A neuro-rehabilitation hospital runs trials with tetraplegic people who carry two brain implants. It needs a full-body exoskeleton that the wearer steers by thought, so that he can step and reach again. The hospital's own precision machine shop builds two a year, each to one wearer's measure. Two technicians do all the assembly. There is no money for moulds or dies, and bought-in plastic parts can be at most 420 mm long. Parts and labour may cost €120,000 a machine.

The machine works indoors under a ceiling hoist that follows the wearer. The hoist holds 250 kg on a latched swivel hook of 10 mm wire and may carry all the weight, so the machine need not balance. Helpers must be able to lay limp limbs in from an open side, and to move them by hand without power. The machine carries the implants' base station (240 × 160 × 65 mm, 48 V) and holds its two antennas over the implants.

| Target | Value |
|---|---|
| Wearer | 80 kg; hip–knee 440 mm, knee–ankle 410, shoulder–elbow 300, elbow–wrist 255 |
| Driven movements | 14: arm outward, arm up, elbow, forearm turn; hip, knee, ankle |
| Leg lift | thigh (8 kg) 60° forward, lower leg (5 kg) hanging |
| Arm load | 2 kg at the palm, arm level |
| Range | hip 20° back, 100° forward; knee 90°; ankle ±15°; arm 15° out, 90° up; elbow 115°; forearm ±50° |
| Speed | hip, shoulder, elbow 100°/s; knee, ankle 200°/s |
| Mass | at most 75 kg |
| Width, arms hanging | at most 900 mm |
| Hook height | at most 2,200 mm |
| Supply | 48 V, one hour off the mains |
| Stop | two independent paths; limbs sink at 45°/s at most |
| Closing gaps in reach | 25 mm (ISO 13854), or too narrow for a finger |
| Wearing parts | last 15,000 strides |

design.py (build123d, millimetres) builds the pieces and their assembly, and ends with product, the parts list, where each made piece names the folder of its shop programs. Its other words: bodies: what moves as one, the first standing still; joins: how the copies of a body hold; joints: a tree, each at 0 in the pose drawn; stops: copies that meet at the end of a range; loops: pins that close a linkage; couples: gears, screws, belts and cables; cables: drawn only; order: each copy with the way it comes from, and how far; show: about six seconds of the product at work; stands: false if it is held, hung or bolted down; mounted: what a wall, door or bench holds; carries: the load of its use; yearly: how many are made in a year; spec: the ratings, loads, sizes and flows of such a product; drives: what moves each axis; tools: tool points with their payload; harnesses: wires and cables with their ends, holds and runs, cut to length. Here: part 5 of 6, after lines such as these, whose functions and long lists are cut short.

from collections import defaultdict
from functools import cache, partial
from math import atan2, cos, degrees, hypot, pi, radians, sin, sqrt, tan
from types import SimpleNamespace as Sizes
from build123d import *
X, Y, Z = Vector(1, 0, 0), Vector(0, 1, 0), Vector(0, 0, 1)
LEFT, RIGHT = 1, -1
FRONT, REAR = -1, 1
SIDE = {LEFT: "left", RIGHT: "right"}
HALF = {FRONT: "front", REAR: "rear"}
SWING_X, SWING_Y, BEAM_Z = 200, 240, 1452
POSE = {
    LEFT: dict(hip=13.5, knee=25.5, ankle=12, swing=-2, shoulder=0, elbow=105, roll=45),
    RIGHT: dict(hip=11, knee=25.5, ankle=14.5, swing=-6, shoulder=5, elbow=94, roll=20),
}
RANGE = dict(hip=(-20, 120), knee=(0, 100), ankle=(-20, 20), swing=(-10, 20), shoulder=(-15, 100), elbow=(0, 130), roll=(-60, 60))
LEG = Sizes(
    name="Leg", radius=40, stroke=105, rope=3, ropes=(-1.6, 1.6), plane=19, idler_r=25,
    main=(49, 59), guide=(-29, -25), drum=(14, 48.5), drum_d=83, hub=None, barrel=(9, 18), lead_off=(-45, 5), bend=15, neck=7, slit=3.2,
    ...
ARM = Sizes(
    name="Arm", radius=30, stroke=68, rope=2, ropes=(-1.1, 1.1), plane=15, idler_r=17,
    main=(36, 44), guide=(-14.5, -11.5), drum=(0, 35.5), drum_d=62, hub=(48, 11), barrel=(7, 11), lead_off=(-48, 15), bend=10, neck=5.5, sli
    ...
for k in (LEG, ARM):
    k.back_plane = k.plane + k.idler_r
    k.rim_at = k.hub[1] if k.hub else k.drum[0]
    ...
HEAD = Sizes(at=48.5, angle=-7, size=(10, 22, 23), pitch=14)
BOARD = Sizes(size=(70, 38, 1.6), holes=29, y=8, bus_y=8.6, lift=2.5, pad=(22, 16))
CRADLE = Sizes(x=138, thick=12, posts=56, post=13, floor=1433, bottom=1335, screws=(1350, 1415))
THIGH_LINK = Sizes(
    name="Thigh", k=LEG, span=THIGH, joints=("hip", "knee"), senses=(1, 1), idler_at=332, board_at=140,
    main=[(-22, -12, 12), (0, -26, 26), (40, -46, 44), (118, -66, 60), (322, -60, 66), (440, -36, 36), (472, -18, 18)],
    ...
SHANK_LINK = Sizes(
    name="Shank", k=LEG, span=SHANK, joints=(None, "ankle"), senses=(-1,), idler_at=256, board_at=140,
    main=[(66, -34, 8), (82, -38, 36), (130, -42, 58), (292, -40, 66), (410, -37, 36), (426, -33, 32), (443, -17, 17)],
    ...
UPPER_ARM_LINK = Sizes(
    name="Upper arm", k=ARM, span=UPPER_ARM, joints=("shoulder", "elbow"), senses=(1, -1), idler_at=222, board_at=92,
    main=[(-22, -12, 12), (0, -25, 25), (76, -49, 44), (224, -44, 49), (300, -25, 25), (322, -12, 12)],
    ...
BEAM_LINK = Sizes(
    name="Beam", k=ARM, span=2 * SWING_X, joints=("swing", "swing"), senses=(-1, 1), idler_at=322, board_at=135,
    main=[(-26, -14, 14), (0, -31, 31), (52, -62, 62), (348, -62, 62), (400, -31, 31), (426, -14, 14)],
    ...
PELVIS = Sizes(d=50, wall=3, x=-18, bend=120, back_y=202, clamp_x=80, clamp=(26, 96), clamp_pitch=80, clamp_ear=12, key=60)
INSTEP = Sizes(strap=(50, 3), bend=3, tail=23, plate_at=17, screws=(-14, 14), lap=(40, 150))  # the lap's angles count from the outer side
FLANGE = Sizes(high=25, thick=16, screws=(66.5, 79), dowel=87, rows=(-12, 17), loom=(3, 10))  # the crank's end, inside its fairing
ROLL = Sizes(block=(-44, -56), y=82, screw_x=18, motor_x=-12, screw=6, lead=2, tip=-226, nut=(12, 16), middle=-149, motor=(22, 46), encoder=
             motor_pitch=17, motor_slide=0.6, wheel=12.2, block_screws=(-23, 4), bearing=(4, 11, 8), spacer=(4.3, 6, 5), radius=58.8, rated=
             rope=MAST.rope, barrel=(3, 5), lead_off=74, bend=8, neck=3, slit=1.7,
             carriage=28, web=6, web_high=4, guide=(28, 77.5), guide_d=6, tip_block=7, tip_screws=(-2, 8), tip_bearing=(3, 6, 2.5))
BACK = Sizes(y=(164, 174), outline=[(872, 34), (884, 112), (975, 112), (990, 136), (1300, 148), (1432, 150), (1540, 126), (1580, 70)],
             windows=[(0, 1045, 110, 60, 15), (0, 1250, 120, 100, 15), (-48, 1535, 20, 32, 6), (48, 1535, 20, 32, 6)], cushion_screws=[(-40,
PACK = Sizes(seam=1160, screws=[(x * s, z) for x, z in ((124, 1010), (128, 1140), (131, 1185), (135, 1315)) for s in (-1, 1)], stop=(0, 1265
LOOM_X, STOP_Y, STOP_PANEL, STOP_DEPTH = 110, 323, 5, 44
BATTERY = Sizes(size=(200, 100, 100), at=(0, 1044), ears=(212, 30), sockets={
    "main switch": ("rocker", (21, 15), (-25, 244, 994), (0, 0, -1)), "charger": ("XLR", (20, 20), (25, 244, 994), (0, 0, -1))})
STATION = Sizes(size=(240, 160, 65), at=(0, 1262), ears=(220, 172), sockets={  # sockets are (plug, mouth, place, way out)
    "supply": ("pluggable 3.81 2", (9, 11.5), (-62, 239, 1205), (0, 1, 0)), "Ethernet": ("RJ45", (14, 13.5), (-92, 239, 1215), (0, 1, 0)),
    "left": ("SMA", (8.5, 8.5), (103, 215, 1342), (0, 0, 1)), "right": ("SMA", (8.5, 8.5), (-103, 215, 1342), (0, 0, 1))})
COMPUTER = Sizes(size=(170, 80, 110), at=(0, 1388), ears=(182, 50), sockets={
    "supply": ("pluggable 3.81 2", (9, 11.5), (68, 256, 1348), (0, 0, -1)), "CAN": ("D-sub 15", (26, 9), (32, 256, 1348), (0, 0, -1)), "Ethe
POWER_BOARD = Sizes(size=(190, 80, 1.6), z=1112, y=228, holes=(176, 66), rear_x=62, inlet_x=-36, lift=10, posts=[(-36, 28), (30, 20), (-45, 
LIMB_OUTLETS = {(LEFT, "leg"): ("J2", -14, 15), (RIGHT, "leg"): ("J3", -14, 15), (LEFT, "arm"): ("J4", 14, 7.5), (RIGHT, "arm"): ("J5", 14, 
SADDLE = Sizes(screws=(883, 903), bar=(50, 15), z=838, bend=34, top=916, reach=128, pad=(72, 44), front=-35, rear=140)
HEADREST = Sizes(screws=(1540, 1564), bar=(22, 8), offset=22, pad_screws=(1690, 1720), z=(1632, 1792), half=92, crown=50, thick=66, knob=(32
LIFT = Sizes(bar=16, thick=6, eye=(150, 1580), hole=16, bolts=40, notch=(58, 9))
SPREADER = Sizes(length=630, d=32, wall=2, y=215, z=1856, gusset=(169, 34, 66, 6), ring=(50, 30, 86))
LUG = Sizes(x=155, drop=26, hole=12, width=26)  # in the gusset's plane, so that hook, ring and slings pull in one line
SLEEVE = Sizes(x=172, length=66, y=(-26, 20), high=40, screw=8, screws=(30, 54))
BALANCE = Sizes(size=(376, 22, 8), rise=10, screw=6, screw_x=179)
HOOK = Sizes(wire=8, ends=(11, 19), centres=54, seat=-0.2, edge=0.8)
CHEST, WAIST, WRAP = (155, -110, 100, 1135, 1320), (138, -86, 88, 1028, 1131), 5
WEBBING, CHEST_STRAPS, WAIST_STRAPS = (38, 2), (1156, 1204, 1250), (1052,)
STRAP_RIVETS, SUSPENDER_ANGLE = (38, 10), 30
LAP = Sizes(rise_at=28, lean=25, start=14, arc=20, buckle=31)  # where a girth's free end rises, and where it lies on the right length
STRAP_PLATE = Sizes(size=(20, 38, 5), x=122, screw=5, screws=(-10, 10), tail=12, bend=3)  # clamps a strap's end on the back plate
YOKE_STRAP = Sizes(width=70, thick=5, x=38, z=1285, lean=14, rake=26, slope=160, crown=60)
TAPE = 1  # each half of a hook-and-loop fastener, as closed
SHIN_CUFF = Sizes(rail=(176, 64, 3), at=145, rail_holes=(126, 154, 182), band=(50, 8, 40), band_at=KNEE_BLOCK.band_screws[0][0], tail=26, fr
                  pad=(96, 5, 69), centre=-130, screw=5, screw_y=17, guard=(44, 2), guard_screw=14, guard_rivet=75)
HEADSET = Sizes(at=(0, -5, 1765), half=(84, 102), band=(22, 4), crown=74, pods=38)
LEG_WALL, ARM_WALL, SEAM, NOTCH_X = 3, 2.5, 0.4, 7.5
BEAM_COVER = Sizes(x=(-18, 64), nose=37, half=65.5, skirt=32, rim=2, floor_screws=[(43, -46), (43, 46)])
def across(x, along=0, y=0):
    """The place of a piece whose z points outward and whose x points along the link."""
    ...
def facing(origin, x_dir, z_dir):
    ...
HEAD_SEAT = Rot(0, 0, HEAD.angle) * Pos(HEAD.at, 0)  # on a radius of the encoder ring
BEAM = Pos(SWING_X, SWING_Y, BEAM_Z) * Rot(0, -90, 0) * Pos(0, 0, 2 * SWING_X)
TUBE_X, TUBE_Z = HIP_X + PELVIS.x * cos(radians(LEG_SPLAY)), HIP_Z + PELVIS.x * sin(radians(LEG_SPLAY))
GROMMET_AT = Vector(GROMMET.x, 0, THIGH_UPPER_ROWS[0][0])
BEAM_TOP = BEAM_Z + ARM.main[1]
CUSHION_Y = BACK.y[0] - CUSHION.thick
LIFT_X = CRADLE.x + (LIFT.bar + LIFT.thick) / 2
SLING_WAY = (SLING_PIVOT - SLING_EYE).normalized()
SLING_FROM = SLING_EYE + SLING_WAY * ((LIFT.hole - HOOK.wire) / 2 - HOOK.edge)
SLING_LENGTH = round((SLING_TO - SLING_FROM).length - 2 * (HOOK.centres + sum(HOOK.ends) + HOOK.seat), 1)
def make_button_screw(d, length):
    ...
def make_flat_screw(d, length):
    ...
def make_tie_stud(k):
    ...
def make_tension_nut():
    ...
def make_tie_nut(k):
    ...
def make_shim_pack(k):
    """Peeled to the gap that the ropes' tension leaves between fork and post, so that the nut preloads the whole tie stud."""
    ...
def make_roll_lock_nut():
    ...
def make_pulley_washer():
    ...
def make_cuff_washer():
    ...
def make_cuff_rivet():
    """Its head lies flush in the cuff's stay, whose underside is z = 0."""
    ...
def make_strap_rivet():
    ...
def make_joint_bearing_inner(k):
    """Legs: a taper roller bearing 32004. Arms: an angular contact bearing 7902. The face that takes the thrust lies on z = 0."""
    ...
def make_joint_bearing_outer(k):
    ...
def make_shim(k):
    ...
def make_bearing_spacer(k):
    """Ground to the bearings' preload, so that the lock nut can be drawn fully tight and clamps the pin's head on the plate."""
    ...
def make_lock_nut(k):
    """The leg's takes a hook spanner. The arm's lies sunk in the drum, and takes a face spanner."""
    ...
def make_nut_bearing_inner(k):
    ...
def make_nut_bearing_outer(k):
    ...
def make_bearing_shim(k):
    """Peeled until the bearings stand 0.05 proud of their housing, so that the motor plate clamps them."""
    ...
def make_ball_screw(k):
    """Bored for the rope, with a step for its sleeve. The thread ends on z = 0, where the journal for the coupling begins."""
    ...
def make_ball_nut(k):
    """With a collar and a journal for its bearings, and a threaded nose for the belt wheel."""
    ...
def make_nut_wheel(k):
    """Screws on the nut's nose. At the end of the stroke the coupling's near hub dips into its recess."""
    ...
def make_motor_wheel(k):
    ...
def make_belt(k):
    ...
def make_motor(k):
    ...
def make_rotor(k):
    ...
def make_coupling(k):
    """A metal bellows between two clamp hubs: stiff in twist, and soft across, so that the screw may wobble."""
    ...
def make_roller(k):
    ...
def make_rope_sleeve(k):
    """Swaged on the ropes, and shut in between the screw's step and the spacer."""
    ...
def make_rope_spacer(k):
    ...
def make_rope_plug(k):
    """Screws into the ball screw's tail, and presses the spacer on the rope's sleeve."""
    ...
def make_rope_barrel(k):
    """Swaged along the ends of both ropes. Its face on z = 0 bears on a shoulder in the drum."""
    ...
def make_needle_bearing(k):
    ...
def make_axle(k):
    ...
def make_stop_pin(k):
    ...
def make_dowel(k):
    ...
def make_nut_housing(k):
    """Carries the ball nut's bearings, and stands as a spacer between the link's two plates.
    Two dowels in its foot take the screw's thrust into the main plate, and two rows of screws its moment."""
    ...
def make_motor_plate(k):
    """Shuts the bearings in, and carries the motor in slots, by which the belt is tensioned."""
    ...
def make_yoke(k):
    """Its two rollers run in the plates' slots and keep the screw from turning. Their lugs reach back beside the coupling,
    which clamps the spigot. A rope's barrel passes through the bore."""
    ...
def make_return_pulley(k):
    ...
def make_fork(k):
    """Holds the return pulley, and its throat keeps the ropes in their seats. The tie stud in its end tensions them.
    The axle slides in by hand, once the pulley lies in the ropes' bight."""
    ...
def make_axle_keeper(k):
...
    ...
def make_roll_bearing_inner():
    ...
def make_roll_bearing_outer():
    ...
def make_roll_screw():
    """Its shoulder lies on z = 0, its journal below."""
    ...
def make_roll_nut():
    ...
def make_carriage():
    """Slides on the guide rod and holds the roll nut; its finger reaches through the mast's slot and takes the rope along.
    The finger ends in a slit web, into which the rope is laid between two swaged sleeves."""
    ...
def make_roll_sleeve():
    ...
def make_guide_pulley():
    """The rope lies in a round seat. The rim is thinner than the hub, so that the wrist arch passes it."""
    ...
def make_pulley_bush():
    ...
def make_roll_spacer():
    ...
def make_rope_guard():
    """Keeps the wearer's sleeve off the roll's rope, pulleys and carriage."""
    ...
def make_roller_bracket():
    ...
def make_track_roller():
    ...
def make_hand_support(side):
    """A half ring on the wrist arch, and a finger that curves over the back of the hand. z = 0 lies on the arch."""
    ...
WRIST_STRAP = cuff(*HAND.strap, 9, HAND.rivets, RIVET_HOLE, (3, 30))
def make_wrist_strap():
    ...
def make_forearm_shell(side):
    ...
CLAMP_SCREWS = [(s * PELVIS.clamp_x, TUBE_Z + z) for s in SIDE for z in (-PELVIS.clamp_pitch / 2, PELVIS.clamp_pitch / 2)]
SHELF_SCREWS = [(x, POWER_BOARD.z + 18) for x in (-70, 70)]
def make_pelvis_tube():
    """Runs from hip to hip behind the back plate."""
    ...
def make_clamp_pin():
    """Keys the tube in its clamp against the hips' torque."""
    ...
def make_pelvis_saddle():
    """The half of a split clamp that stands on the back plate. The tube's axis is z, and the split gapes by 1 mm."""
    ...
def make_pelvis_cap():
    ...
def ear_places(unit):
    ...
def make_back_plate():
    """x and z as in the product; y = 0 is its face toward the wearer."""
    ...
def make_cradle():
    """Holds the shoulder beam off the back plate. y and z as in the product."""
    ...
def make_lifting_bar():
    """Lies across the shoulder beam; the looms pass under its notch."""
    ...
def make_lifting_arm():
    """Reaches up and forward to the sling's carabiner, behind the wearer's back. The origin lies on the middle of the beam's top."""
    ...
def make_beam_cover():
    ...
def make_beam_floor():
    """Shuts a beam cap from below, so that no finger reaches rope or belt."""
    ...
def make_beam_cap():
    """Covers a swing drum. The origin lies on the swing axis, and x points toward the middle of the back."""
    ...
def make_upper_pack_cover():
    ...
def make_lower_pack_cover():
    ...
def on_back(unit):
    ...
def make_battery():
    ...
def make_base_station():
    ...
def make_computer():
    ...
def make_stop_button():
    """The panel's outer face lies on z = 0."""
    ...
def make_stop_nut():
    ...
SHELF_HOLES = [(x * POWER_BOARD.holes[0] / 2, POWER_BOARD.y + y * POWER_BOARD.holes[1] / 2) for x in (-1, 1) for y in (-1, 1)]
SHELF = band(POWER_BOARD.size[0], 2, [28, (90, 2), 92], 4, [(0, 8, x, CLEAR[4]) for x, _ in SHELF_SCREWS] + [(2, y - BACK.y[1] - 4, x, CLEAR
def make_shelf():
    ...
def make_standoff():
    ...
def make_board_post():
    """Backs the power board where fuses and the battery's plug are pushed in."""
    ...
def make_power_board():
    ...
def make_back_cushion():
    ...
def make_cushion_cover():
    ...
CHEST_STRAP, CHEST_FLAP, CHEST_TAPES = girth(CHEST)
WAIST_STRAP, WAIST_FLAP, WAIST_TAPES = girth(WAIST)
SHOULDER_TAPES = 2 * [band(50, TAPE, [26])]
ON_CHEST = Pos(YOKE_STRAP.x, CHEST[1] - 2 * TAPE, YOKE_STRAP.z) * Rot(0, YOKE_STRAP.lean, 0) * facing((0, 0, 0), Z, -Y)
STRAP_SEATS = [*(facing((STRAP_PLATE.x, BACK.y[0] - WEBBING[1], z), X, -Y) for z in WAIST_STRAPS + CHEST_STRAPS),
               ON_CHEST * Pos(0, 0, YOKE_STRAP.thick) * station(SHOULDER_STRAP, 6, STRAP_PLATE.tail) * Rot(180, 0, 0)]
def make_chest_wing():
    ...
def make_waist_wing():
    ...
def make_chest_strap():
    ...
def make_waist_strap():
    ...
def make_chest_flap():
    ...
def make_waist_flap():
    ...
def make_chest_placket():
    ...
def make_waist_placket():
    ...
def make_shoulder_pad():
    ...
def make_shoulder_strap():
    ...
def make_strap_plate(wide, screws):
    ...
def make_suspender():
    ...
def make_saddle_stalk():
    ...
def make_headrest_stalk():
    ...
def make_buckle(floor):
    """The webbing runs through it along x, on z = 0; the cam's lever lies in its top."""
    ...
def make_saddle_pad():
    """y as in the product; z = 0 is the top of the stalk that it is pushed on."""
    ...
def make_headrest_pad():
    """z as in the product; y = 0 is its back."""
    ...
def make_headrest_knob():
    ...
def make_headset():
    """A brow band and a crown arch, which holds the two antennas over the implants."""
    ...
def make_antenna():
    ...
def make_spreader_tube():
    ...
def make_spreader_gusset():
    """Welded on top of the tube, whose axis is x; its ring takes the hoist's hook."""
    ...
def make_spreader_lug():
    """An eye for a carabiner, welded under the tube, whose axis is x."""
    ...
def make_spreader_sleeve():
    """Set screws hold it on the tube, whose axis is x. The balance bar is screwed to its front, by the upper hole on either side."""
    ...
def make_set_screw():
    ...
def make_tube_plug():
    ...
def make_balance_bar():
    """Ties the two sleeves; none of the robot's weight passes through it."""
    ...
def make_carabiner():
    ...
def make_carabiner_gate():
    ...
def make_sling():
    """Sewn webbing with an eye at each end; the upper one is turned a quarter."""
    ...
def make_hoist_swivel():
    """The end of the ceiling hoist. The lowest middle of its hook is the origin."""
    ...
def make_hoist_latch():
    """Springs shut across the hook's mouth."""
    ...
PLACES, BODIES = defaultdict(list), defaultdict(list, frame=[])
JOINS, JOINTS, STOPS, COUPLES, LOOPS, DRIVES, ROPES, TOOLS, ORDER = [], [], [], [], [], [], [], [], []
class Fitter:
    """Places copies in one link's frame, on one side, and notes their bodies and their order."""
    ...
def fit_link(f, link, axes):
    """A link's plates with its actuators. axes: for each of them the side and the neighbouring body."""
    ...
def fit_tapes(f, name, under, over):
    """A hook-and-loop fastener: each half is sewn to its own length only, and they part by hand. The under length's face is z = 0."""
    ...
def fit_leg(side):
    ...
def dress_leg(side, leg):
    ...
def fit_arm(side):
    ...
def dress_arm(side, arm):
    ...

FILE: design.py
def fit_back(f):
    front, rear = BACK.y
    f.put("Back plate", Pos(0, front, 0))
    for s in SIDE:
        f.put("Pelvis saddle", facing((s * PELVIS.clamp_x, PELVIS.back_y, TUBE_Z), -Z, X), Y)
    f.screws("Sunk screw", 8, 20, [(x, front, z) for x, z in CLAMP_SCREWS], -Y)
    pelvis = f.put("Pelvis tube", Pos(0, 0, TUBE_Z), Y, 200)
    for s in SIDE:
        cap = f.put("Pelvis cap", facing((s * PELVIS.clamp_x, PELVIS.back_y, TUBE_Z), -Z, X), Y, on=pelvis, by="clamp")
        f.put("Clamp pin", facing((s * PELVIS.clamp_x, rear, TUBE_Z), X, Y), Y, 70, on=cap, by="press")
    f.screws("Cap screw", 8, 25, [(x, PELVIS.back_y + PELVIS.clamp_ear, z) for x, z in CLAMP_SCREWS], Y)
    for s in SIDE:
        f.put("Cradle", Pos(s * CRADLE.x, 0, 0), Y)
        f.screws("Sunk screw", 6, 20, [(s * CRADLE.x, front, z) for z in CRADLE.screws], -Y)
    b = f.aside(BEAM)
    beam = fit_link(b, BEAM_LINK, [(side, f"{SIDE[side]} shoulder link") for side in (RIGHT, LEFT)])
    f.group("shoulder beam", b, Z, 150)
    for side in SIDE:
        t = Fitter(side, Pos(0, SWING_Y, BEAM_TOP), "frame", ORDER)
        t.put("Lifting bar", Pos(CRADLE.x, 0, 0), Z)
        t.screws("Cap screw", 6, 35, [(CRADLE.x, s * CRADLE.posts, LIFT.bar - 6) for s in HALF], Z)
        t.put("Lifting arm", Pos(LIFT_X, 0, 0), Z, flip="x")
        t.screws("Button screw", 8, 20, [(LIFT_X + LIFT.thick / 2, s * LIFT.bolts, LIFT.bar / 2) for s in HALF], X)
        c = t.within(Pos(SWING_X, 0, -ARM.main[1]) * Rot(0, 0, 180))
        c.put("Beam floor", come=-Z, travel=80)
        c.screws("Button screw", 4, 10, [(*at, ARM.main[0] - 3) for at in BEAM_COVER.floor_screws], -Z, 55)
    f.step([f.copy(piece, Pos(0, front, 0)) for piece in ("Back cushion", "Cushion cover")], -Y)
    f.screws("Button screw", 6, 20, [(x, rear, z) for x, z in BACK.cushion_screws], Y)
    shelf = f.put("Shelf", facing((0, rear, SHELF_SCREWS[0][1] + 8), -Z, Y), Y, 120)
    f.screws("Button screw", 4, 8, [(x, rear + SHELF.thick, z) for x, z in SHELF_SCREWS], Y)
    floor = POWER_BOARD.z - 4
    f.step([f.copy("Standoff", Pos(x, y, floor)) for x, y in SHELF_HOLES], Z, 20)
    f.screws("Button screw", 3, 6, [(x, y, floor - SHELF.thick) for x, y in SHELF_HOLES], -Z)
    for x, y in POWER_BOARD.posts:
        f.put("Board post", Pos(x, POWER_BOARD.y + y, floor), Z, 20, on=shelf, by="glue")
    f.put("Power board", Pos(0, POWER_BOARD.y, floor + POWER_BOARD.lift), Z, 20)
    f.screws("Button screw", 3, 6, [(x, y, floor + POWER_BOARD.lift + POWER_BOARD.size[2]) for x, y in SHELF_HOLES], Z, 40)
    for piece, unit in (("Battery", BATTERY), ("Base station", STATION), ("Computer", COMPUTER)):
        f.put(piece, on_back(unit), Y, 130)
        f.screws("Button screw", 4, 8, [(x, rear + 2, z) for x, z in ear_places(unit)], Y)
    return beam


def dress_back(f):
    rear = BACK.y[1]
    f.put("Beam cover", Pos(0, SWING_Y, BEAM_Z), Z, 150)
    f.screws("Button screw", 4, 10, [(a - SWING_X, SWING_Y + y, BEAM_TOP + 3) for a, y in BEAM_LINK.taps[4:]], Z, 20)
    for side in SIDE:
        c = Fitter(side, Pos(SWING_X, SWING_Y, BEAM_Z) * Rot(0, 0, 180), "frame", ORDER)
        c.put("Beam cap", come=Z, travel=100)
        c.screws("Button screw", 4, 10, [(*at, ARM.main[1] + 3) for at in BEAM_LINK.taps[:2]], Z, 20)
    lid = f.aside()
    lid.put("Upper pack cover")
    lid.put("Stop button", facing((PACK.stop[0], STOP_Y, PACK.stop[1]), X, Y), Y)
    lid.put("Stop nut", facing((PACK.stop[0], STOP_Y - STOP_PANEL, PACK.stop[1]), X, -Y), -Y)
    f.group("backpack lid", lid, Y, 170)
    f.put("Lower pack cover", come=Y, travel=170)
    f.screws("Button screw", 4, 10, [(x, rear + 4, z) for x, z in PACK.screws], Y, 140)

    stalk = f.put("Saddle stalk", facing((0, rear, SADDLE.top), -Z, Y), -Z)
    f.screws("Button screw", 8, 25, [(0, rear + SADDLE.bar[1], z) for z in SADDLE.screws], Y)
    f.put("Saddle pad", Pos(0, 0, SADDLE.z), -Y, 160, on=stalk, by="glue")
    f.put("Headrest stalk", facing((0, rear, HEADREST.screws[0] - 10), Z, Y), Y)
    f.screws("Button screw", 6, 16, [(0, rear + HEADREST.bar[1], z) for z in HEADREST.screws], Y)
    f.put("Headrest pad", Pos(0, rear + HEADREST.offset, 0), -Y)
    low, high = ((0, rear + HEADREST.offset + HEADREST.bar[1], z) for z in HEADREST.pad_screws)
    f.screws("Button screw", 6, 20, [high], Y)
    f.put("Headrest knob", facing(low, X, Y), Y, 25)


def fit_vest(f):
    """Every strap is clamped to the back plate. The vest opens down its front and at both shoulders; nothing is sewn across these openings."""
    wings, girths = {}, {}
    for name, (_, front, _, low, high), levels in (("Chest", CHEST, CHEST_STRAPS), ("Waist", WAIST, WAIST_STRAPS)):
        for s in SIDE:
            wings[name, s] = f.put(f"{name} wing", facing((s, CUSHION_Y, (low + high) / 2), X * s, -Y), on="Cushion cover-1", by="sew", in_place="tied")
        f.put(f"{name} placket", facing((0, front, low), Z, -Y), -Y, 20, on=wings[name, LEFT], by="sew")
        for z in levels:
            face = f.within(facing((0, front - WEBBING[1], z), X, -Y))
            tail = lambda s: facing((s * (STRAP_PLATE.x - STRAP_PLATE.tail), BACK.y[0], z), X * s, -Y)
            strap = girths[z, RIGHT] = f.put(f"{name} strap", tail(RIGHT), on=wings[name, RIGHT], by="sew", in_place="threaded")
            buckle = z == CHEST_STRAPS[-1] and face.put("Chest buckle", Pos(-LAP.buckle, 0, 2 * TAPE), Z, 20, on=strap, by="sew")
            flap = girths[z, LEFT] = f.put(f"{name} flap", tail(LEFT), on=wings[name, LEFT], by="sew", in_place="threaded")
            for s in (-1, 1):
                face.put("Strap rivet", Pos(STRAP_RIVETS[0], s * STRAP_RIVETS[1], 0), Z, 20, on=wings[name, LEFT], by="stake")
            if buckle:
                JOINS.append([buckle, flap, "clamp"])
            else:
                fit_tapes(face.within(facing((-LAP.start - 3, 0, 0), -X, -Z)), name, strap, flap)
    y = YOKE_STRAP
    for side in SIDE:
        s = Fitter(side, ON_CHEST, "frame", ORDER)
        pad = s.put("Shoulder pad", on="Cushion cover-1", by="sew", in_place="tied")
        fit_tapes(s.within(Pos(3, 0, 0)), "Shoulder", pad, wings["Chest", side])
        buckle = s.put("Buckle", Pos(22, 0, y.thick), Z, 20, on=pad, by="sew")
        s.put("Shoulder strap", Pos(0, 0, y.thick), on=buckle, by="clamp", in_place="threaded")
        half, front, r, low, _ = CHEST
        corner = Fitter(side, Pos(half - r - WRAP, front + r + WRAP, low) * Rot(0, 0, SUSPENDER_ANGLE), "frame", ORDER)
        corner.put("Suspender", facing((0, -r - WRAP - WEBBING[1], 0), Z, -Y), on=girths[CHEST_STRAPS[0], side], by="sew", in_place="threaded")
        for seat in STRAP_SEATS:
            anchor = Fitter(side, seat, "frame", ORDER)
            anchor.put("Strap plate", come=Z, travel=12)
            anchor.screws("Button screw", STRAP_PLATE.screw, 16, [(0, v, STRAP_PLATE.size[2]) for v in STRAP_PLATE.screws], Z)
    h = f.within(Pos(HEADSET.at))
    headset = h.put("Headset", come=-Y, travel=200)
    for s in SIDE:
        h.within(Rot(0, s * HEADSET.pods, 0)).put("Antenna", Pos(0, 0, HEADSET.crown + 3), Z, 20, on=headset, by="glue")


def hook_in(f, eye, out):
    """A carabiner is wound into its eye by the open gate."""
    turn = {"at": f.point(0, 0, HOOK.ends[0]), "axis": f.axis(Y), "angle": 125}
    return f.put("Carabiner", come=out, travel=30, on=eye, by="linked", turn=turn)


def fit_suspension(f):
    long = HOOK.centres + sum(HOOK.ends) + HOOK.seat
    lower = facing(SLING_FROM, SLING_WAY.cross(Y), SLING_WAY)
    upper = lower * facing((0, 0, 2 * long + SLING_LENGTH), -Y, -Z)
    t = f.aside(Pos(0, SPREADER.y, SPREADER.z))
    bar = t.put("Spreader tube", Rot(0, 90, 0))
    gusset = t.put("Spreader gusset", come=Z, on=bar, by="weld")
    lugs = [t.put("Spreader lug", Pos(s * LUG.x, 0, 0), -Z, on=bar, by="weld") for s in SIDE]
    for s in SIDE:
        t.put("Spreader sleeve", facing((s * SLEEVE.x, 0, 0), X * s, Z * s), X * s, 150)
        t.step([t.copy("Set screw", facing((s * (SLEEVE.x + x), -SPREADER.d / 2 - SLEEVE.screw, 0), X, -Y)) for x in SLEEVE.screws], -Y, 12)
        t.put("Tube plug", facing((s * (SPREADER.length / 2 - 3), 0, 0), Y, X * s), X * s, 20, on=bar, by="press")
    t.put("Balance bar", Pos(0, SLEEVE.y[0] - BALANCE.size[2] / 2, BALANCE.rise), -Y)
    t.screws("Button screw", BALANCE.screw, 16, [(s * BALANCE.screw_x, SLEEVE.y[0] - BALANCE.size[2], BALANCE.rise) for s in SIDE], -Y)
    f.group("spreader", t, Z, 100)
    for n, (side, lug) in enumerate(zip(SIDE, lugs), 1):
        ends = [Fitter(side, place, "frame", ORDER) for place in (lower, upper)]
        hooks = [hook_in(ends[0], f"Lifting arm-{n}", -X), hook_in(ends[1], lug, Z)]
        sling = ends[0].put("Sling", Pos(0, 0, long), in_place="threaded")
        JOINS.extend([sling, hook, "linked"] for hook in hooks)
        for end in ends:
            end.put("Carabiner gate", come=Y, travel=20)
    h = f.within(Pos(0, SPREADER.y, SPREADER.z + SPREADER.ring[2] + SPREADER.ring[1] / 2 - 5.7))
    h.put("Hoist swivel", on=gusset, by="linked", path=[[0, 0, -13], [0, 40, 0]])
    h.put("Hoist latch", come=X, travel=30)


TORSO = Fitter(LEFT, Location(), "frame", ORDER)
SHOULDER_BEAM = fit_back(TORSO)
LEGS = {side: fit_leg(side) for side in SIDE}
ARMS = {side: fit_arm(side) for side in SIDE}
BEFORE_COVERS = ORDER[-1]["put"][0]
for side in SIDE:
    dress_leg(side, LEGS[side])
    dress_arm(side, ARMS[side])
dress_back(TORSO)
fit_vest(TORSO)
fit_suspension(TORSO)


# ---------------------------------------------------------------- wiring

HARNESSES = []
THIN = "AWG28 PTFE"
FREE = {  # free lengths from hold to hold; a pair is (left, right)
    "Leg motor": [90], "Leg encoder": [(90, 110)], "read head": [(85, 100)], "Thigh": [(80, 90)],
    "Arm motor": [55], "Arm encoder": [(55, 80)], "Upper arm": [(31, 50)],
    "Swing motor": [100], "Swing encoder": [100], "roll motor": [110], "roll encoder": [(150, 140)],
    "hip": [140, 120, 250, 160, 85, (38, 55)], "knee": [(29, 39), 70, 110, 198, 100, 55, (38, 55)],
    "beam": [165, 135, 175, 65], "shoulder": [50, 95, 180, 95, 146, 70, 47, (45, 55)], "elbow": [195, 55, 140, 70, 102, 64, 47, (45, 55)],
    "battery": [85], "computer": [140, 105], "station": [115], "CAN": [145, 80], "stop": [200], "Ethernet": [150], "antenna": [290, 170, 270],
}


def harness(name, kind, route, cover=None, **words):
    """route: an end, then holds and the points that the fitter leads it by, then an end."""
    lengths, via, places = (n[name.startswith("right")] if isinstance(n, tuple) else n for n in FREE[kind]), [], {}
    for item in route:
        if isinstance(item, dict):
            key = "a" if item is route[0] else "b" if item is route[-1] else f"c{len(places)}"
            places[key] = item
            via += [key] if key == "b" else [key, next(lengths)]
        else:
            via.append(item)
    ends = {key: places.pop(key) for key in "ab"}
    HARNESSES.append({"name": name, "after": BEFORE_COVERS, "ends": ends, "holds": places, "runs": [{"via": via, "cover": cover} if cover else via], **words})


def pin_to_pin(rows, pins=range(1, 16)):
    return [[net, f"a.{n}", f"b.{n}", size, amps] for n, (net, size, amps) in zip(pins, rows)]


def plug(board, ref, **words):
    return {"board": board, "ref": ref, **words}


def outlet(f, unit, by, at, out, row, **words):
    return {"on": unit, "by": by, "at": f.point(*at), "out": f.way(out), "row": f.way(row), **words}


def taped(f, on, at, along):
    return {"by": "tape", "on": on, "at": f.point(*at), "along": f.way(along)}


def motor_leads(name, kind, route, wire, amps):
    harness(f"{name} motor", f"{kind} motor", route, wires=pin_to_pin((phase, f"{wire} PTFE {colour}", amps) for phase, colour in zip("UVW", ("red", "black", "white"))))


def encoder_leads(name, kind, route, port):
    harness(name, kind, route, "twisted", wires=pin_to_pin((net, f"{THIN} {colour}", 0.03) for net, colour in zip(("+3V3", "GND", f"CLK{port}", f"DATA{port}"), ("red", "black", "yellow", "green"))))


def bus(name, kind, route, k, amps, channel=None, cover="braid"):
    """48 V on two wires a pole, the logic supply and a twisted CAN pair, all fine-stranded, from board to board. amps: the rated current of all the motors behind it.
    It crosses hip, knee, shoulder and elbow in a free bend between two clamps; only the swing's 15 degrees each way twist it, in the hollow pin.
    The housings go on after the wires are threaded."""
    plus, logic, high, low = (f"{net}{channel}>{net.rstrip('_')}" if channel else net.rstrip("_") for net in ("+48V_", "LOGIC_", "CANH", "CANL"))
    ends = [plug(*end, amps=k.contact, fitted_in_place=True, keyed="by its length; a board's two bus sockets are alike in every pin") for end in (route[0], route[-1])]
    power = [(plus, f"{k.bus_wire} PTFE flex red", round(amps / 2, 2)), ("GND", f"{k.bus_wire} PTFE flex black", round(amps / 2, 2))]
    pair = {"kind": "2x0.14 twisted pair, PTFE flex", "d": 1.8, "from": "a", "to": "b", "cores": [[high, "3", "3", "white", 0.05], [low, "4", "4", "blue", 0.05]]}
    wires = pin_to_pin([*power, *power, (logic, "AWG26 PTFE flex orange", 0.1)], (1, 2, 5, 6, 7))
    harness(f"{name} bus", kind, [ends[0], *route[1:-1], ends[1]], cover, wires=wires, cables=[pair])


def wire_actuator(unit, k, kind):
    """The leads reach the board through the window in the main plate."""
    a, (along, y, _, _), middle, above = unit.a, k.lead_window, sum(k.main) / 2, k.main[1] + 6
    out = Vector(k.main[0] - k.motor_x, y - k.motor_y).normalized()
    tail = Vector(k.motor_x, k.motor_y, k.motor[1] - k.lid_at)
    motor_leads(unit.name, kind, [outlet(a, unit.motor, "lead", tail + out * k.motor[0] / 2 - Z * 5, out, out.cross(Z), pitch=1.8),
                                    a.point(middle, y + 5, -along - 2), a.point(above, BOARD.y - 4, -along - 3), plug(unit.board, "J3")], k.wire, k.amps)
    encoder_leads(f"{unit.name} encoder", f"{kind} encoder", [outlet(a, unit.motor, "lead", tail + out * k.encoder[0] / 2 + Z * 5, out, out.cross(Z), pitch=1),
                                                                a.point(middle, y - 4, -along - 2), a.point(above - 1, y, -along - 7), plug(unit.board, "J4", keyed="by its length")], 1)
    if k is LEG:
        encoder_leads(f"{unit.name} read head", "read head", [outlet(a.within(across(k.main[0]) * HEAD_SEAT), unit.head, "lead", (HEAD.size[0] / 2, 0, -10), X, Y, pitch=1),
                                                              a.point(middle, y + 5, 8 - along), a.point(above - 1, 4, 6 - along), a.point(above, 19, -along - 12), plug(unit.board, "J5", keyed="by its length")], 2)


def through_pin(unit, k):
    """From the inner end of a hollow pin to the main plate's outer face."""
    return [unit.a.point(k.pin_end + 4, 0, 0), unit.a.point(k.main[0], 0, 0), unit.a.point(k.main[1] + 4, 8, -20)]


def round_the_plates(upper, n):
    """From a clamp on the upper arm's guide plate round the main plate's edge, and straight on to the farther board."""
    a = upper.units[n].a
    return [upper.clamps[n], a.point(10, -53, -89), upper.rim_clips[n], a.point(53, -40, -106), upper.clips[n], (upper.units[1 - n].board, "J1")]


def turn_to_board(unit, link):
    return [unit.a.point(link.k.main[1] + 5, 28, -link.board_at - 55), (unit.board, "J1")]


def wire_link(fitted, name=None, amps=0):
    k = fitted.link.k
    for unit in fitted.units:
        wire_actuator(unit, k, "Swing" if fitted.link is BEAM_LINK else k.name)
    if name:
        bus(name, fitted.link.name, [(unit.board, "J2") for unit in fitted.units], k, amps, cover="twisted")


def limb_outlet(side, limb):
    return ("Power board-1", LIMB_OUTLETS[side, limb][0]), 1 + list(LIMB_OUTLETS).index((side, limb))


def wire_leg(side, leg):
    name, back, (hip, knee), (ankle,) = SIDE[side], Fitter(side, Location(), "frame", []), leg.thigh.units, leg.shank.units
    source, channel = limb_outlet(side, "leg")
    grommet = {"by": leg.grommet, "after": leg.grommet, "at": hip.a.point(*GROMMET_AT - Z * LEG_WALL / 2), "along": hip.a.way(Z)}
    wire_link(leg.thigh, f"{name} thigh", 2 * LEG.amps)
    wire_link(leg.shank)
    bus(f"{name} hip", "hip", [source, back.point(118, 208, 1100), back.point(114, 186, 1040), leg.pack_clip, back.point(122, 184, 976), leg.tube_clip,
                               leg.pelvis.point(20, 105, 52), hip.a.point(50, 24, 78), grommet, hip.a.point(55, 12, 28), hip.a.point(58, 29, 2), hip.a.point(62.5, 30, -35),
                               *leg.thigh.clips[:2], *turn_to_board(hip, THIGH_LINK)], LEG, 3 * LEG.amps, channel)
    inside = leg.shank.f
    bus(f"{name} knee", "knee", [(ankle.board, "J1"), *leg.shank.clips, inside.point(54, -20, -168), leg.shank_clip, inside.point(24, -24, -118), inside.point(0.5, -23, -102), leg.knee_clamp, inside.point(-5, -16, 0),
                                 *leg.thigh.clamps, hip.a.point(-10, -61, -300), *leg.thigh.rim_clips, hip.a.point(68, -48, -282), leg.thigh.clips[2], *turn_to_board(knee, THIGH_LINK)], LEG, LEG.amps)


def wire_arm(side, arm, swing, beam_clips):
    name, back, roll = SIDE[side], Fitter(side, Location(), "frame", []), arm.roll
    source, channel = limb_outlet(side, "arm")
    f, bar = roll.f, arm.crank.within(CRANK_BAR)
    wire_link(arm.upper, f"{name} upper arm", ARM.amps + ROLL.amps)
    bus(f"{name} beam", "beam", [source, back.point(124, 245, 1145), arm.pack_clip, taped(back, "Computer-1", (COMPUTER.size[0] / 2 + 1.5, 270, 1390), Y + Z), back.point(40, 294, 1412), back.point(5, 293, 1450), back.point(5, 292, 1490),
                                 taped(back, "Beam main plate-1", (4, 268, BEAM_TOP + 1.7), Y), back.point(6, 248, 1503), (swing.board, "J2")], ARM, 3 * ARM.amps + ROLL.amps, channel, "twisted")
    bus(f"{name} shoulder", "shoulder", [*turn_to_board(swing, BEAM_LINK)[::-1], *beam_clips, swing.a.point(ARM.main[1] + 3, 20, -55), *through_pin(swing, ARM)[::-1], bar.point(10, 0, -8), arm.crank_clip,
                                         bar.point(76, 0, FLANGE.loom[0]), bar.point(102, 1, FLANGE.loom[0]), arm.eye_clamp, arm.eye.point(-11.7, 4, 2), *round_the_plates(arm.upper, 0)], ARM, 2 * ARM.amps + ROLL.amps)
    bus(f"{name} elbow", "elbow", [(roll.board, "J1"), f.point(-16, 80, -216), f.point(-27, 85, -195), f.point(-29, 86, -120), taped(f, f"{name.title()} roll block-1", (-30.7, 78, sum(ROLL.block) / 2), Z),
                                   roll.clip, f.point(-24, 75, 17), f.point(15, 75, 19), f.point(40, 73, -4), f.point(41, 60, -19), arm.arch_clip,
                                   f.point(57, 27, -21), f.point(66, 10, -21), arm.elbow_clamp, f.point(70, -30, 28), *round_the_plates(arm.upper, 1)], ARM, ROLL.amps)
    tail = Vector(ROLL.motor_x, ROLL.y, ROLL.block[0] + ROLL.motor[1])
    past_block = lambda x, y: [f.point(x, y, -40), f.point(x, y, -70)]
    motor_leads(roll.name, "roll", [outlet(f, roll.motor, "lead", tail - X * ROLL.motor[0] / 2 - Z * 22, -X, Z, pitch=1.2), *past_block(-32, 73), plug(roll.board, "J3")], "AWG24", ROLL.amps)
    encoder_leads(f"{roll.name} encoder", "roll encoder", [outlet(f, roll.motor, "lead", tail - X * ROLL.encoder[0] / 2 + Z * 4, -X, Z, pitch=1), *past_block(-32, 84), plug(roll.board, "J4")], 1)


def wire_backpack(f):
    def socket(copy, unit, name):
        by, _, at, out = unit.sockets[name]
        return outlet(f, copy, by, at, out, X)

    computer, station = partial(socket, "Computer-1", COMPUTER), partial(socket, "Base station-1", STATION)
    board = partial(plug, "Power board-1")
    on_station = lambda x: taped(f, "Base station-1", (x, BACK.y[1] + STATION.size[2] + 1.7, 1240), Z)
    supply = lambda net, wire, amps: pin_to_pin([(net, f"{wire} red", amps), ("GND", f"{wire} black", amps)])
    x, amps = POWER_BOARD.inlet_x, round(6 * (LEG.amps + ARM.amps) + 2 * ROLL.amps + 1.5)
    battery = outlet(f, "Battery-1", "lead", (x, BACK.y[1] + BATTERY.size[2], 1075), Y, X, pitch=6)
    harness("battery", "battery", [battery, f.point(x, 303, 1100), board("J1")],
            wires=pin_to_pin([("GND", "AWG10 silicone black", amps), ("BATTERY", "AWG10 silicone red", amps)]))
    harness("computer supply", "computer", [board("J6", keyed="by its length"), f.point(62, 284, 1150), on_station(66), computer("supply")], "twisted", wires=supply("COMPUTER", "AWG22", 1))
    harness("base station supply", "station", [board("J7", keyed="by its length"), f.point(-62, 290, 1160), station("supply")], "twisted", wires=supply("STATION", "AWG22", 0.2))
    nets = [(f"CAN{wire}{n}", colour) for n in range(1, 5) for wire, colour in zip("HL", ("white", "blue"))] + [("GND", "black"), ("PULSE1", "orange"), ("PULSE2", "yellow"), ("SENSE1", "green"), ("SENSE2", "grey")]
    harness("CAN", "CAN", [board("J9"), f.point(38, 284, 1150), on_station(36), computer("CAN")], "twisted", wires=pin_to_pin((net, f"{THIN} {colour}", 0.05) for net, colour in nets))
    stop = outlet(f, "Stop button-1", "solder", (PACK.stop[0], STOP_Y - STOP_DEPTH, PACK.stop[1]), -Y, X, pitch=4)
    harness("stop button", "stop", [board("J8"), f.point(0, 284, 1150), f.point(0, 255, 1235), stop], wires=pin_to_pin((net, "AWG24 yellow", 0.04) for net in ("STOP1", "COIL1", "STOP2", "COIL2")))
    harness("Ethernet", "Ethernet", [station("Ethernet"), f.point(-85, 288, 1255), computer("Ethernet")], cables=[{"kind": "slim Cat6 patch cable", "d": 3.6, "from": "a", "to": "b"}])
    for n, side in enumerate(SIDE, 1):
        s = Fitter(side, Location(), "frame", [])
        pod = s.within(Pos(HEADSET.at) * Rot(0, HEADSET.pods, 0))
        harness(f"{SIDE[side]} antenna", "antenna", [station(SIDE[side]), s.point(98, 196, 1420), s.point(60, 186, 1436), s.point(8, 186, 1455), s.point(3, 187, 1492), s.point(3, 187, 1520),
                                                     taped(s, "Back plate-1", (26, BACK.y[1] + 1, 1560), Z),
                                                     taped(s, "Headrest pad-1", (36, BACK.y[1] + HEADREST.offset + 1, 1720), Z), s.point(48, 170, 1815), outlet(pod, f"Antenna-{n}", "lead", (0, 26, HEADSET.crown + 14), Y, X)],
                cables=[{"kind": "RG178 coax", "d": 1.8, "from": "a", "to": "b"}])


wire_link(SHOULDER_BEAM)
wire_backpack(TORSO)
for side, leg in LEGS.items():
    wire_leg(side, leg)
for side, arm in ARMS.items():
    wire_arm(side, arm, SHOULDER_BEAM.units[side == LEFT], SHOULDER_BEAM.clips[2:] if side == LEFT else SHOULDER_BEAM.clips[1::-1])



def posture(seconds, **sides):
    """Angles count from standing straight: hip, knee, ankle, swing, shoulder, elbow, roll."""
    moves = {f"{name} {joint}" + ".turn" * (joint == "roll"): angle - POSE[side][joint] for side, name in SIDE.items() for joint, angle in zip(RANGE, sides[name])}
    return {"move": moves, "seconds": seconds}


LIFTING, LANDING = (48, 78, 12, -8, 45, 70, 0), (28, 14, -8, 0, 85, 20, -35)
STANDING, TRAILING = (12, 26, 14, 10, 10, 100, 30), (-4, 22, 12, 19, 15, 110, 55)

SHOW = [posture(1.2, left=LIFTING, right=STANDING), posture(1.1, left=LANDING, right=TRAILING), posture(1.3, left=STANDING, right=LIFTING),
        posture(1.1, left=TRAILING, right=LANDING), posture(1.1, left=POSE[LEFT].values(), right=POSE[RIGHT].values())]


def copies(name, piece):
    return [piece.moved(place) for place in PLACES[name]]


if __name__ == "__main__":
    assembly = Compound(children=[
        *copies("Leg nut housing", make_nut_housing(LEG)),  # Leg nut housing
        *copies("Leg motor plate", make_motor_plate(LEG)),  # Leg motor plate
        *copies("Leg yoke", make_yoke(LEG)),  # Leg yoke
        *copies("Leg fork", make_fork(LEG)),  # Leg fork
        *copies("Leg return pulley", make_return_pulley(LEG)),  # Leg return pulley
        *copies("Leg drum", make_drum(LEG, LEFT)),  # Leg drum
        *copies("Mirrored leg drum", make_drum(LEG, RIGHT)),  # Mirrored leg drum
        *copies("Leg joint pin", make_joint_pin(LEG)),  # Leg joint pin
        *copies("Leg anchor post", make_anchor_post(LEG, LEFT)),  # Leg anchor post
        *copies("Mirrored leg anchor post", make_anchor_post(LEG, RIGHT)),  # Mirrored leg anchor post
        *copies("Leg rope plug", make_rope_plug(LEG)),  # Leg rope plug
        *copies("Leg motor", make_motor(LEG)),  # Leg motor
        *copies("Leg rotor", make_rotor(LEG)),  # Leg rotor
        *copies("Leg ball screw", make_ball_screw(LEG)),  # Leg ball screw
        *copies("Leg ball nut", make_ball_nut(LEG)),  # Leg ball nut
        *copies("Hip ball screw", make_ball_screw(LEG)),  # Hip ball screw
        *copies("Hip ball nut", make_ball_nut(LEG)),  # Hip ball nut
        *copies("Leg rope spacer", make_rope_spacer(LEG)),  # Leg rope spacer
        *copies("Leg stop pin", make_stop_pin(LEG)),  # Leg stop pin
        *copies("Leg nut wheel", make_nut_wheel(LEG)),  # Leg nut wheel
        *copies("Leg motor wheel", make_motor_wheel(LEG)),  # Leg motor wheel
        *copies("Leg belt", make_belt(LEG)),  # Leg belt
        *copies("Leg nut bearing inner", make_nut_bearing_inner(LEG)),  # Leg nut bearing inner
        *copies("Leg nut bearing outer", make_nut_bearing_outer(LEG)),  # Leg nut bearing outer
        *copies("Leg coupling", make_coupling(LEG)),  # Leg coupling
        *copies("Leg roller", make_roller(LEG)),  # Leg roller
        *copies("Leg needle bearing", make_needle_bearing(LEG)),  # Leg needle bearing
        *copies("Leg axle", make_axle(LEG)),  # Leg axle
        *copies("Leg rope sleeve", make_rope_sleeve(LEG)),  # Leg rope sleeve
        *copies("Leg rope barrel", make_rope_barrel(LEG)),  # Leg rope barrel
        *copies("Leg shim", make_shim(LEG)),  # Leg shim
        *copies("Leg lock nut", make_lock_nut(LEG)),  # Leg lock nut
        *copies("Leg cable clip", make_cable_clip(LEG)),  # Leg cable clip
        *copies("Leg tube clip", make_tube_clip()),  # Leg tube clip
        *copies("Leg loom clamp", make_loom_clamp(LEG)),  # Leg loom clamp
        *copies("Leg tie nut", make_tie_nut(LEG)),  # Leg tie nut
        *copies("Leg shim pack", make_shim_pack(LEG)),  # Leg shim pack
        *copies("Leg axle keeper", make_axle_keeper(LEG)),  # Leg axle keeper
        *copies("Leg bearing shim", make_bearing_shim(LEG)),  # Leg bearing shim
        *copies("Leg bearing spacer", make_bearing_spacer(LEG)),  # Leg bearing spacer
        *copies("Leg dowel", make_dowel(LEG)),  # Leg dowel
        *copies("Leg tie stud", make_tie_stud(LEG)),  # Leg tie stud
        *copies("Arm nut housing", make_nut_housing(ARM)),  # Arm nut housing
        *copies("Arm motor plate", make_motor_plate(ARM)),  # Arm motor plate
        *copies("Arm yoke", make_yoke(ARM)),  # Arm yoke
        *copies("Arm fork", make_fork(ARM)),  # Arm fork
        *copies("Arm return pulley", make_return_pulley(ARM)),  # Arm return pulley
        *copies("Arm drum", make_drum(ARM, LEFT)),  # Arm drum
        *copies("Mirrored arm drum", make_drum(ARM, RIGHT)),  # Mirrored arm drum
        *copies("Arm joint pin", make_joint_pin(ARM)),  # Arm joint pin
        *copies("Arm anchor post", make_anchor_post(ARM, LEFT)),  # Arm anchor post
        *copies("Mirrored arm anchor post", make_anchor_post(ARM, RIGHT)),  # Mirrored arm anchor post
        *copies("Arm rope plug", make_rope_plug(ARM)),  # Arm rope plug
        *copies("Arm motor", make_motor(ARM)),  # Arm motor
        *copies("Arm rotor", make_rotor(ARM)),  # Arm rotor
        *copies("Arm ball screw", make_ball_screw(ARM)),  # Arm ball screw
        *copies("Arm ball nut", make_ball_nut(ARM)),  # Arm ball nut
        *copies("Arm rope spacer", make_rope_spacer(ARM)),  # Arm rope spacer
        *copies("Arm stop pin", make_stop_pin(ARM)),  # Arm stop pin
        *copies("Arm nut wheel", make_nut_wheel(ARM)),  # Arm nut wheel
        *copies("Arm motor wheel", make_motor_wheel(ARM)),  # Arm motor wheel
        *copies("Arm belt", make_belt(ARM)),  # Arm belt
        *copies("Arm nut bearing inner", make_nut_bearing_inner(ARM)),  # Arm nut bearing inner
        *copies("Arm nut bearing outer", make_nut_bearing_outer(ARM)),  # Arm nut bearing outer
        *copies("Arm coupling", make_coupling(ARM)),  # Arm coupling
        *copies("Arm roller", make_roller(ARM)),  # Arm roller
        *copies("Arm needle bearing", make_needle_bearing(ARM)),  # Arm needle bearing
        *copies("Arm axle", make_axle(ARM)),  # Arm axle
        *copies("Arm rope sleeve", make_rope_sleeve(ARM)),  # Arm rope sleeve
        *copies("Arm rope barrel", make_rope_barrel(ARM)),  # Arm rope barrel
        *copies("Arm shim", make_shim(ARM)),  # Arm shim
        *copies("Arm lock nut", make_lock_nut(ARM)),  # Arm lock nut
        *copies("Arm cable clip", make_cable_clip(ARM)),  # Arm cable clip
        *copies("Arm loom clamp", make_loom_clamp(ARM)),  # Arm loom clamp
        *copies("Arm tie nut", make_tie_nut(ARM)),  # Arm tie nut
        *copies("Arm shim pack", make_shim_pack(ARM)),  # Arm shim pack
        *copies("Arm axle keeper", make_axle_keeper(ARM)),  # Arm axle keeper
        *copies("Arm bearing shim", make_bearing_shim(ARM)),  # Arm bearing shim
        *copies("Arm bearing spacer", make_bearing_spacer(ARM)),  # Arm bearing spacer
        *copies("Arm dowel", make_dowel(ARM)),  # Arm dowel
        *copies("Arm tie stud", make_tie_stud(ARM)),  # Arm tie stud
        *copies("Leg joint bearing inner", make_joint_bearing_inner(LEG)),  # Leg joint bearing inner
        *copies("Leg joint bearing outer", make_joint_bearing_outer(LEG)),  # Leg joint bearing outer
        *copies("Arm joint bearing inner", make_joint_bearing_inner(ARM)),  # Arm joint bearing inner
        *copies("Arm joint bearing outer", make_joint_bearing_outer(ARM)),  # Arm joint bearing outer
        *copies("Thigh main plate", make_main_plate(THIGH_LINK)),  # Thigh main plate
        *copies("Thigh guide plate", make_guide_plate(THIGH_LINK)),  # Thigh guide plate
        *copies("Shank main plate", make_main_plate(SHANK_LINK)),  # Shank main plate
        *copies("Shank guide plate", make_guide_plate(SHANK_LINK)),  # Shank guide plate
        *copies("Upper arm main plate", make_main_plate(UPPER_ARM_LINK)),  # Upper arm main plate
        *copies("Upper arm guide plate", make_guide_plate(UPPER_ARM_LINK)),  # Upper arm guide plate
        *copies("Beam main plate", make_main_plate(BEAM_LINK)),  # Beam main plate
        *copies("Beam guide plate", make_guide_plate(BEAM_LINK)),  # Beam guide plate
        *copies("Encoder ring", make_encoder_ring()),  # Encoder ring
        *copies("Read head", make_read_head()),  # Read head
        *copies("Drive board", make_drive_board()),  # Drive board
        *copies("Power board", make_power_board()),  # Power board
        *copies("Board carrier", make_board_carrier()),  # Board carrier
        *copies("Thigh block", make_thigh_block()),  # Thigh block
        *copies("Headset", make_headset()),  # Headset
        *copies("Heat pad", make_heat_pad()),  # Heat pad
        *copies("Grommet", make_grommet()),  # Grommet
        *copies("Pin liner", make_pin_liner()),  # Pin liner
        *copies("Left front upper thigh shell", make_upper_thigh_shell(LEFT, FRONT)),  # Left front upper thigh shell
        *copies("Left front lower thigh shell", make_lower_thigh_shell(LEFT, FRONT)),  # Left front lower thigh shell
        *copies("Left front upper shank shell", make_upper_shank_shell(LEFT, FRONT)),  # Left front upper shank shell
        *copies("Left front lower shank shell", make_lower_shank_shell(LEFT, FRONT)),  # Left front lower shank shell
        *copies("Left front shoulder fairing", make_shoulder_fairing(LEFT, FRONT)),  # Left front shoulder fairing
        *copies("Left rear upper thigh shell", make_upper_thigh_shell(LEFT, REAR)),  # Left rear upper thigh shell
        *copies("Left rear lower thigh shell", make_lower_thigh_shell(LEFT, REAR)),  # Left rear lower thigh shell
        *copies("Left rear upper shank shell", make_upper_shank_shell(LEFT, REAR)),  # Left rear upper shank shell
        *copies("Left rear lower shank shell", make_lower_shank_shell(LEFT, REAR)),  # Left rear lower shank shell
        *copies("Left rear shoulder fairing", make_shoulder_fairing(LEFT, REAR)),  # Left rear shoulder fairing
        *copies("Left upper arm shell", make_upper_arm_shell(LEFT)),  # Left upper arm shell
        *copies("Left forearm shell", make_forearm_shell(LEFT)),  # Left forearm shell
        *copies("Left hand support", make_hand_support(LEFT)),  # Left hand support
        *copies("Left crank", make_crank(LEFT)),  # Left crank
        *copies("Left knee link", make_knee_link(LEFT)),  # Left knee link
        *copies("Left ankle bracket", make_ankle_bracket(LEFT)),  # Left ankle bracket
        *copies("Left roll block", make_roll_block(LEFT)),  # Left roll block
        *copies("Left shoulder eye", make_shoulder_eye(LEFT)),  # Left shoulder eye
        *copies("Right front upper thigh shell", make_upper_thigh_shell(RIGHT, FRONT)),  # Right front upper thigh shell
        *copies("Right front lower thigh shell", make_lower_thigh_shell(RIGHT, FRONT)),  # Right front lower thigh shell
        *copies("Right front upper shank shell", make_upper_shank_shell(RIGHT, FRONT)),  # Right front upper shank shell
        *copies("Right front lower shank shell", make_lower_shank_shell(RIGHT, FRONT)),  # Right front lower shank shell
        *copies("Right front shoulder fairing", make_shoulder_fairing(RIGHT, FRONT)),  # Right front shoulder fairing
        *copies("Right rear upper thigh shell", make_upper_thigh_shell(RIGHT, REAR)),  # Right rear upper thigh shell
        *copies("Right rear lower thigh shell", make_lower_thigh_shell(RIGHT, REAR)),  # Right rear lower thigh shell
        *copies("Right rear upper shank shell", make_upper_shank_shell(RIGHT, REAR)),  # Right rear upper shank shell
        *copies("Right rear lower shank shell", make_lower_shank_shell(RIGHT, REAR)),  # Right rear lower shank shell
        *copies("Right rear shoulder fairing", make_shoulder_fairing(RIGHT, REAR)),  # Right rear shoulder fairing
        *copies("Right upper arm shell", make_upper_arm_shell(RIGHT)),  # Right upper arm shell
        *copies("Right forearm shell", make_forearm_shell(RIGHT)),  # Right forearm shell
        *copies("Right hand support", make_hand_support(RIGHT)),  # Right hand support
        *copies("Right crank", make_crank(RIGHT)),  # Right crank
        *copies("Right knee link", make_knee_link(RIGHT)),  # Right knee link
        *copies("Right ankle bracket", make_ankle_bracket(RIGHT)),  # Right ankle bracket
        *copies("Right roll block", make_roll_block(RIGHT)),  # Right roll block
        *copies("Right shoulder eye", make_shoulder_eye(RIGHT)),  # Right shoulder eye
        *copies("Upper arm cover", make_upper_arm_cover()),  # Upper arm cover
        *copies("Beam cover", make_beam_cover()),  # Beam cover
        *copies("Beam cap", make_beam_cap()),  # Beam cap
        *copies("Beam floor", make_beam_floor()),  # Beam floor
        *copies("Rope guard", make_rope_guard()),  # Rope guard
        *copies("Upper pack cover", make_upper_pack_cover()),  # Upper pack cover
        *copies("Lower pack cover", make_lower_pack_cover()),  # Lower pack cover
        *copies("Knuckle", make_knuckle()),  # Knuckle
        *copies("Hip clevis", make_hip_clevis()),  # Hip clevis
        *copies("Foot plate", make_foot_plate()),  # Foot plate
        *copies("Mast", make_mast()),  # Mast
        *copies("Roller bracket", make_roller_bracket()),  # Roller bracket
        *copies("Cradle", make_cradle()),  # Cradle
        *copies("Lifting bar", make_lifting_bar()),  # Lifting bar
        *copies("Balance bar", make_balance_bar()),  # Balance bar
        *copies("Elbow arch", make_elbow_arch()),  # Elbow arch
        *copies("Wrist arch", make_wrist_arch()),  # Wrist arch
        *copies("Thigh rail", make_thigh_rail()),  # Thigh rail
        *copies("Shin rail", make_shin_rail()),  # Shin rail
        *copies("Pelvis tube", make_pelvis_tube()),  # Pelvis tube
        *copies("Pelvis saddle", make_pelvis_saddle()),  # Pelvis saddle
        *copies("Pelvis cap", make_pelvis_cap()),  # Pelvis cap
        *copies("Back plate", make_back_plate()),  # Back plate
        *copies("Spreader sleeve", make_spreader_sleeve()),  # Spreader sleeve
        *copies("Set screw", make_set_screw()),  # Set screw
        *copies("Shin band", make_shin_band()),  # Shin band
        *copies("Shelf", make_shelf()),  # Shelf
        *copies("Lifting arm", make_lifting_arm()),  # Lifting arm
        *copies("Forearm rod", make_forearm_rod()),  # Forearm rod
        *copies("Pulley bush", make_pulley_bush()),  # Pulley bush
        *copies("Spreader tube", make_spreader_tube()),  # Spreader tube
        *copies("Spreader gusset", make_spreader_gusset()),  # Spreader gusset
        *copies("Spreader lug", make_spreader_lug()),  # Spreader lug
        *copies("Saddle stalk", make_saddle_stalk()),  # Saddle stalk
        *copies("Headrest stalk", make_headrest_stalk()),  # Headrest stalk
        *copies("Guide pulley", make_guide_pulley()),  # Guide pulley
        *copies("Carriage", make_carriage()),  # Carriage
        *copies("Sole", make_sole()),  # Sole
        *copies("Tread", make_tread()),  # Tread
        *copies("Instep strap", make_instep_strap()),  # Instep strap
        *copies("Heel strap", make_heel_strap()),  # Heel strap
        *copies("Thigh band", make_thigh_band()),  # Thigh band
        *copies("Shin pad", make_shin_pad()),  # Shin pad
        *copies("Wrist strap", make_wrist_strap()),  # Wrist strap
        *copies("Shin guard", make_shin_guard()),  # Shin guard
        *copies("Thigh stay", make_stay(THIGH_BAND, 4)),  # Thigh stay
        *copies("Shin stay", make_stay(SHIN_PAD, SHIN_CUFF.screw)),  # Shin stay
        *copies("Wrist stay", make_stay(WRIST_STRAP, 4)),  # Wrist stay
        *copies("Thigh liner", make_liner(THIGH_BAND)),  # Thigh liner
        *copies("Shin liner", make_liner(SHIN_PAD)),  # Shin liner
        *copies("Wrist liner", make_liner(WRIST_STRAP)),  # Wrist liner
        *copies("Strap plate", make_strap_plate(STRAP_PLATE.size[1], STRAP_PLATE.screws)),  # Strap plate
        *copies("Chest strap", make_chest_strap()),  # Chest strap
        *copies("Waist strap", make_waist_strap()),  # Waist strap
        *copies("Shoulder strap", make_shoulder_strap()),  # Shoulder strap
        *copies("Suspender", make_suspender()),  # Suspender
        *copies("Chest wing", make_chest_wing()),  # Chest wing
        *copies("Waist wing", make_waist_wing()),  # Waist wing
        *copies("Shoulder pad", make_shoulder_pad()),  # Shoulder pad
        *copies("Instep flap", make_instep_flap()),  # Instep flap
        *copies("Chest flap", make_chest_flap()),  # Chest flap
        *copies("Waist flap", make_waist_flap()),  # Waist flap
        *copies("Chest placket", make_chest_placket()),  # Chest placket
        *copies("Waist placket", make_waist_placket()),  # Waist placket
        *copies("Instep plate", make_strap_plate(INSTEP.strap[0], INSTEP.screws)),  # Instep plate
        *copies("Thigh loop tape", make_loop_tape(THIGH_BAND.tapes)),  # Thigh loop tape
        *copies("Thigh hook tape", make_hook_tape(THIGH_BAND.tapes)),  # Thigh hook tape
        *copies("Shin loop tape", make_loop_tape(SHIN_PAD.tapes)),  # Shin loop tape
        *copies("Shin hook tape", make_hook_tape(SHIN_PAD.tapes)),  # Shin hook tape
        *copies("Wrist loop tape", make_loop_tape(WRIST_STRAP.tapes)),  # Wrist loop tape
        *copies("Wrist hook tape", make_hook_tape(WRIST_STRAP.tapes)),  # Wrist hook tape
        *copies("Instep loop tape", make_loop_tape(INSTEP_TAPES)),  # Instep loop tape
        *copies("Instep hook tape", make_hook_tape(INSTEP_TAPES)),  # Instep hook tape
        *copies("Chest loop tape", make_loop_tape(CHEST_TAPES)),  # Chest loop tape
        *copies("Chest hook tape", make_hook_tape(CHEST_TAPES)),  # Chest hook tape
        *copies("Waist loop tape", make_loop_tape(WAIST_TAPES)),  # Waist loop tape
        *copies("Waist hook tape", make_hook_tape(WAIST_TAPES)),  # Waist hook tape
        *copies("Shoulder loop tape", make_loop_tape(SHOULDER_TAPES)),  # Shoulder loop tape
        *copies("Shoulder hook tape", make_hook_tape(SHOULDER_TAPES)),  # Shoulder hook tape
        *copies("Cross pin", make_cross_pin()),  # Cross pin
        *copies("Clamp pin", make_clamp_pin()),  # Clamp pin
        *copies("Roll lock nut", make_roll_lock_nut()),  # Roll lock nut
        *copies("Tension nut", make_tension_nut()),  # Tension nut
        *copies("Pulley washer", make_pulley_washer()),  # Pulley washer
        *copies("Cuff washer", make_cuff_washer()),  # Cuff washer
        *copies("Flat screw M5x12", make_flat_screw(5, 12)),  # Flat screw M5x12
        *copies("Cuff rivet", make_cuff_rivet()),  # Cuff rivet
        *copies("Strap rivet", make_strap_rivet()),  # Strap rivet
        *copies("Roll motor", make_roll_motor()),  # Roll motor
        *copies("Roll rotor", make_roll_rotor()),  # Roll rotor
        *copies("Roll bearing inner", make_roll_bearing_inner()),  # Roll bearing inner
        *copies("Roll bearing outer", make_roll_bearing_outer()),  # Roll bearing outer
        *copies("Roll screw", make_roll_screw()),  # Roll screw
        *copies("Roll nut", make_roll_nut()),  # Roll nut
        *copies("Tip bearing outer", make_tip_bearing_outer()),  # Tip bearing outer
        *copies("Tip bearing inner", make_tip_bearing_inner()),  # Tip bearing inner
        *copies("Guide rod", make_guide_rod()),  # Guide rod
        *copies("Tip block", make_tip_block()),  # Tip block
        *copies("Roll motor wheel", make_roll_motor_wheel()),  # Roll motor wheel
        *copies("Roll screw wheel", make_roll_screw_wheel()),  # Roll screw wheel
        *copies("Roll belt", make_roll_belt()),  # Roll belt
        *copies("Roll sleeve", make_roll_sleeve()),  # Roll sleeve
        *copies("Roll spacer", make_roll_spacer()),  # Roll spacer
        *copies("Track roller", make_track_roller()),  # Track roller
        *copies("Ball stud", make_ball_stud()),  # Ball stud
        *copies("Ball socket", make_ball_socket()),  # Ball socket
        *copies("Battery", make_battery()),  # Battery
        *copies("Computer", make_computer()),  # Computer
        *copies("Base station", make_base_station()),  # Base station
        *copies("Antenna", make_antenna()),  # Antenna
        *copies("Stop button", make_stop_button()),  # Stop button
        *copies("Stop nut", make_stop_nut()),  # Stop nut
        *copies("Standoff", make_standoff()),  # Standoff
        *copies("Board post", make_board_post()),  # Board post
        *copies("Cushion cover", make_cushion_cover()),  # Cushion cover
        *copies("Back cushion", make_back_cushion()),  # Back cushion
        *copies("Headrest pad", make_headrest_pad()),  # Headrest pad
        *copies("Headrest knob", make_headrest_knob()),  # Headrest knob
        *copies("Saddle pad", make_saddle_pad()),  # Saddle pad
        *copies("Buckle", make_buckle(0.8)),  # Buckle
        *copies("Chest buckle", make_buckle(2 * TAPE)),  # Chest buckle
        *copies("Carabiner", make_carabiner()),  # Carabiner
        *copies("Carabiner gate", make_carabiner_gate()),  # Carabiner gate
        *copies("Sling", make_sling()),  # Sling
        *copies("Tube plug", make_tube_plug()),  # Tube plug
        *copies("Hoist swivel", make_hoist_swivel()),  # Hoist swivel
        *copies("Hoist latch", make_hoist_latch()),  # Hoist latch
        *copies("Button screw M3x5", make_button_screw(3, 5)),  # Button screw M3x5
        *copies("Button screw M3x6", make_button_screw(3, 6)),  # Button screw M3x6
        *copies("Button screw M3x8", make_button_screw(3, 8)),  # Button screw M3x8
        *copies("Button screw M3x10", make_button_screw(3, 10)),  # Button screw M3x10
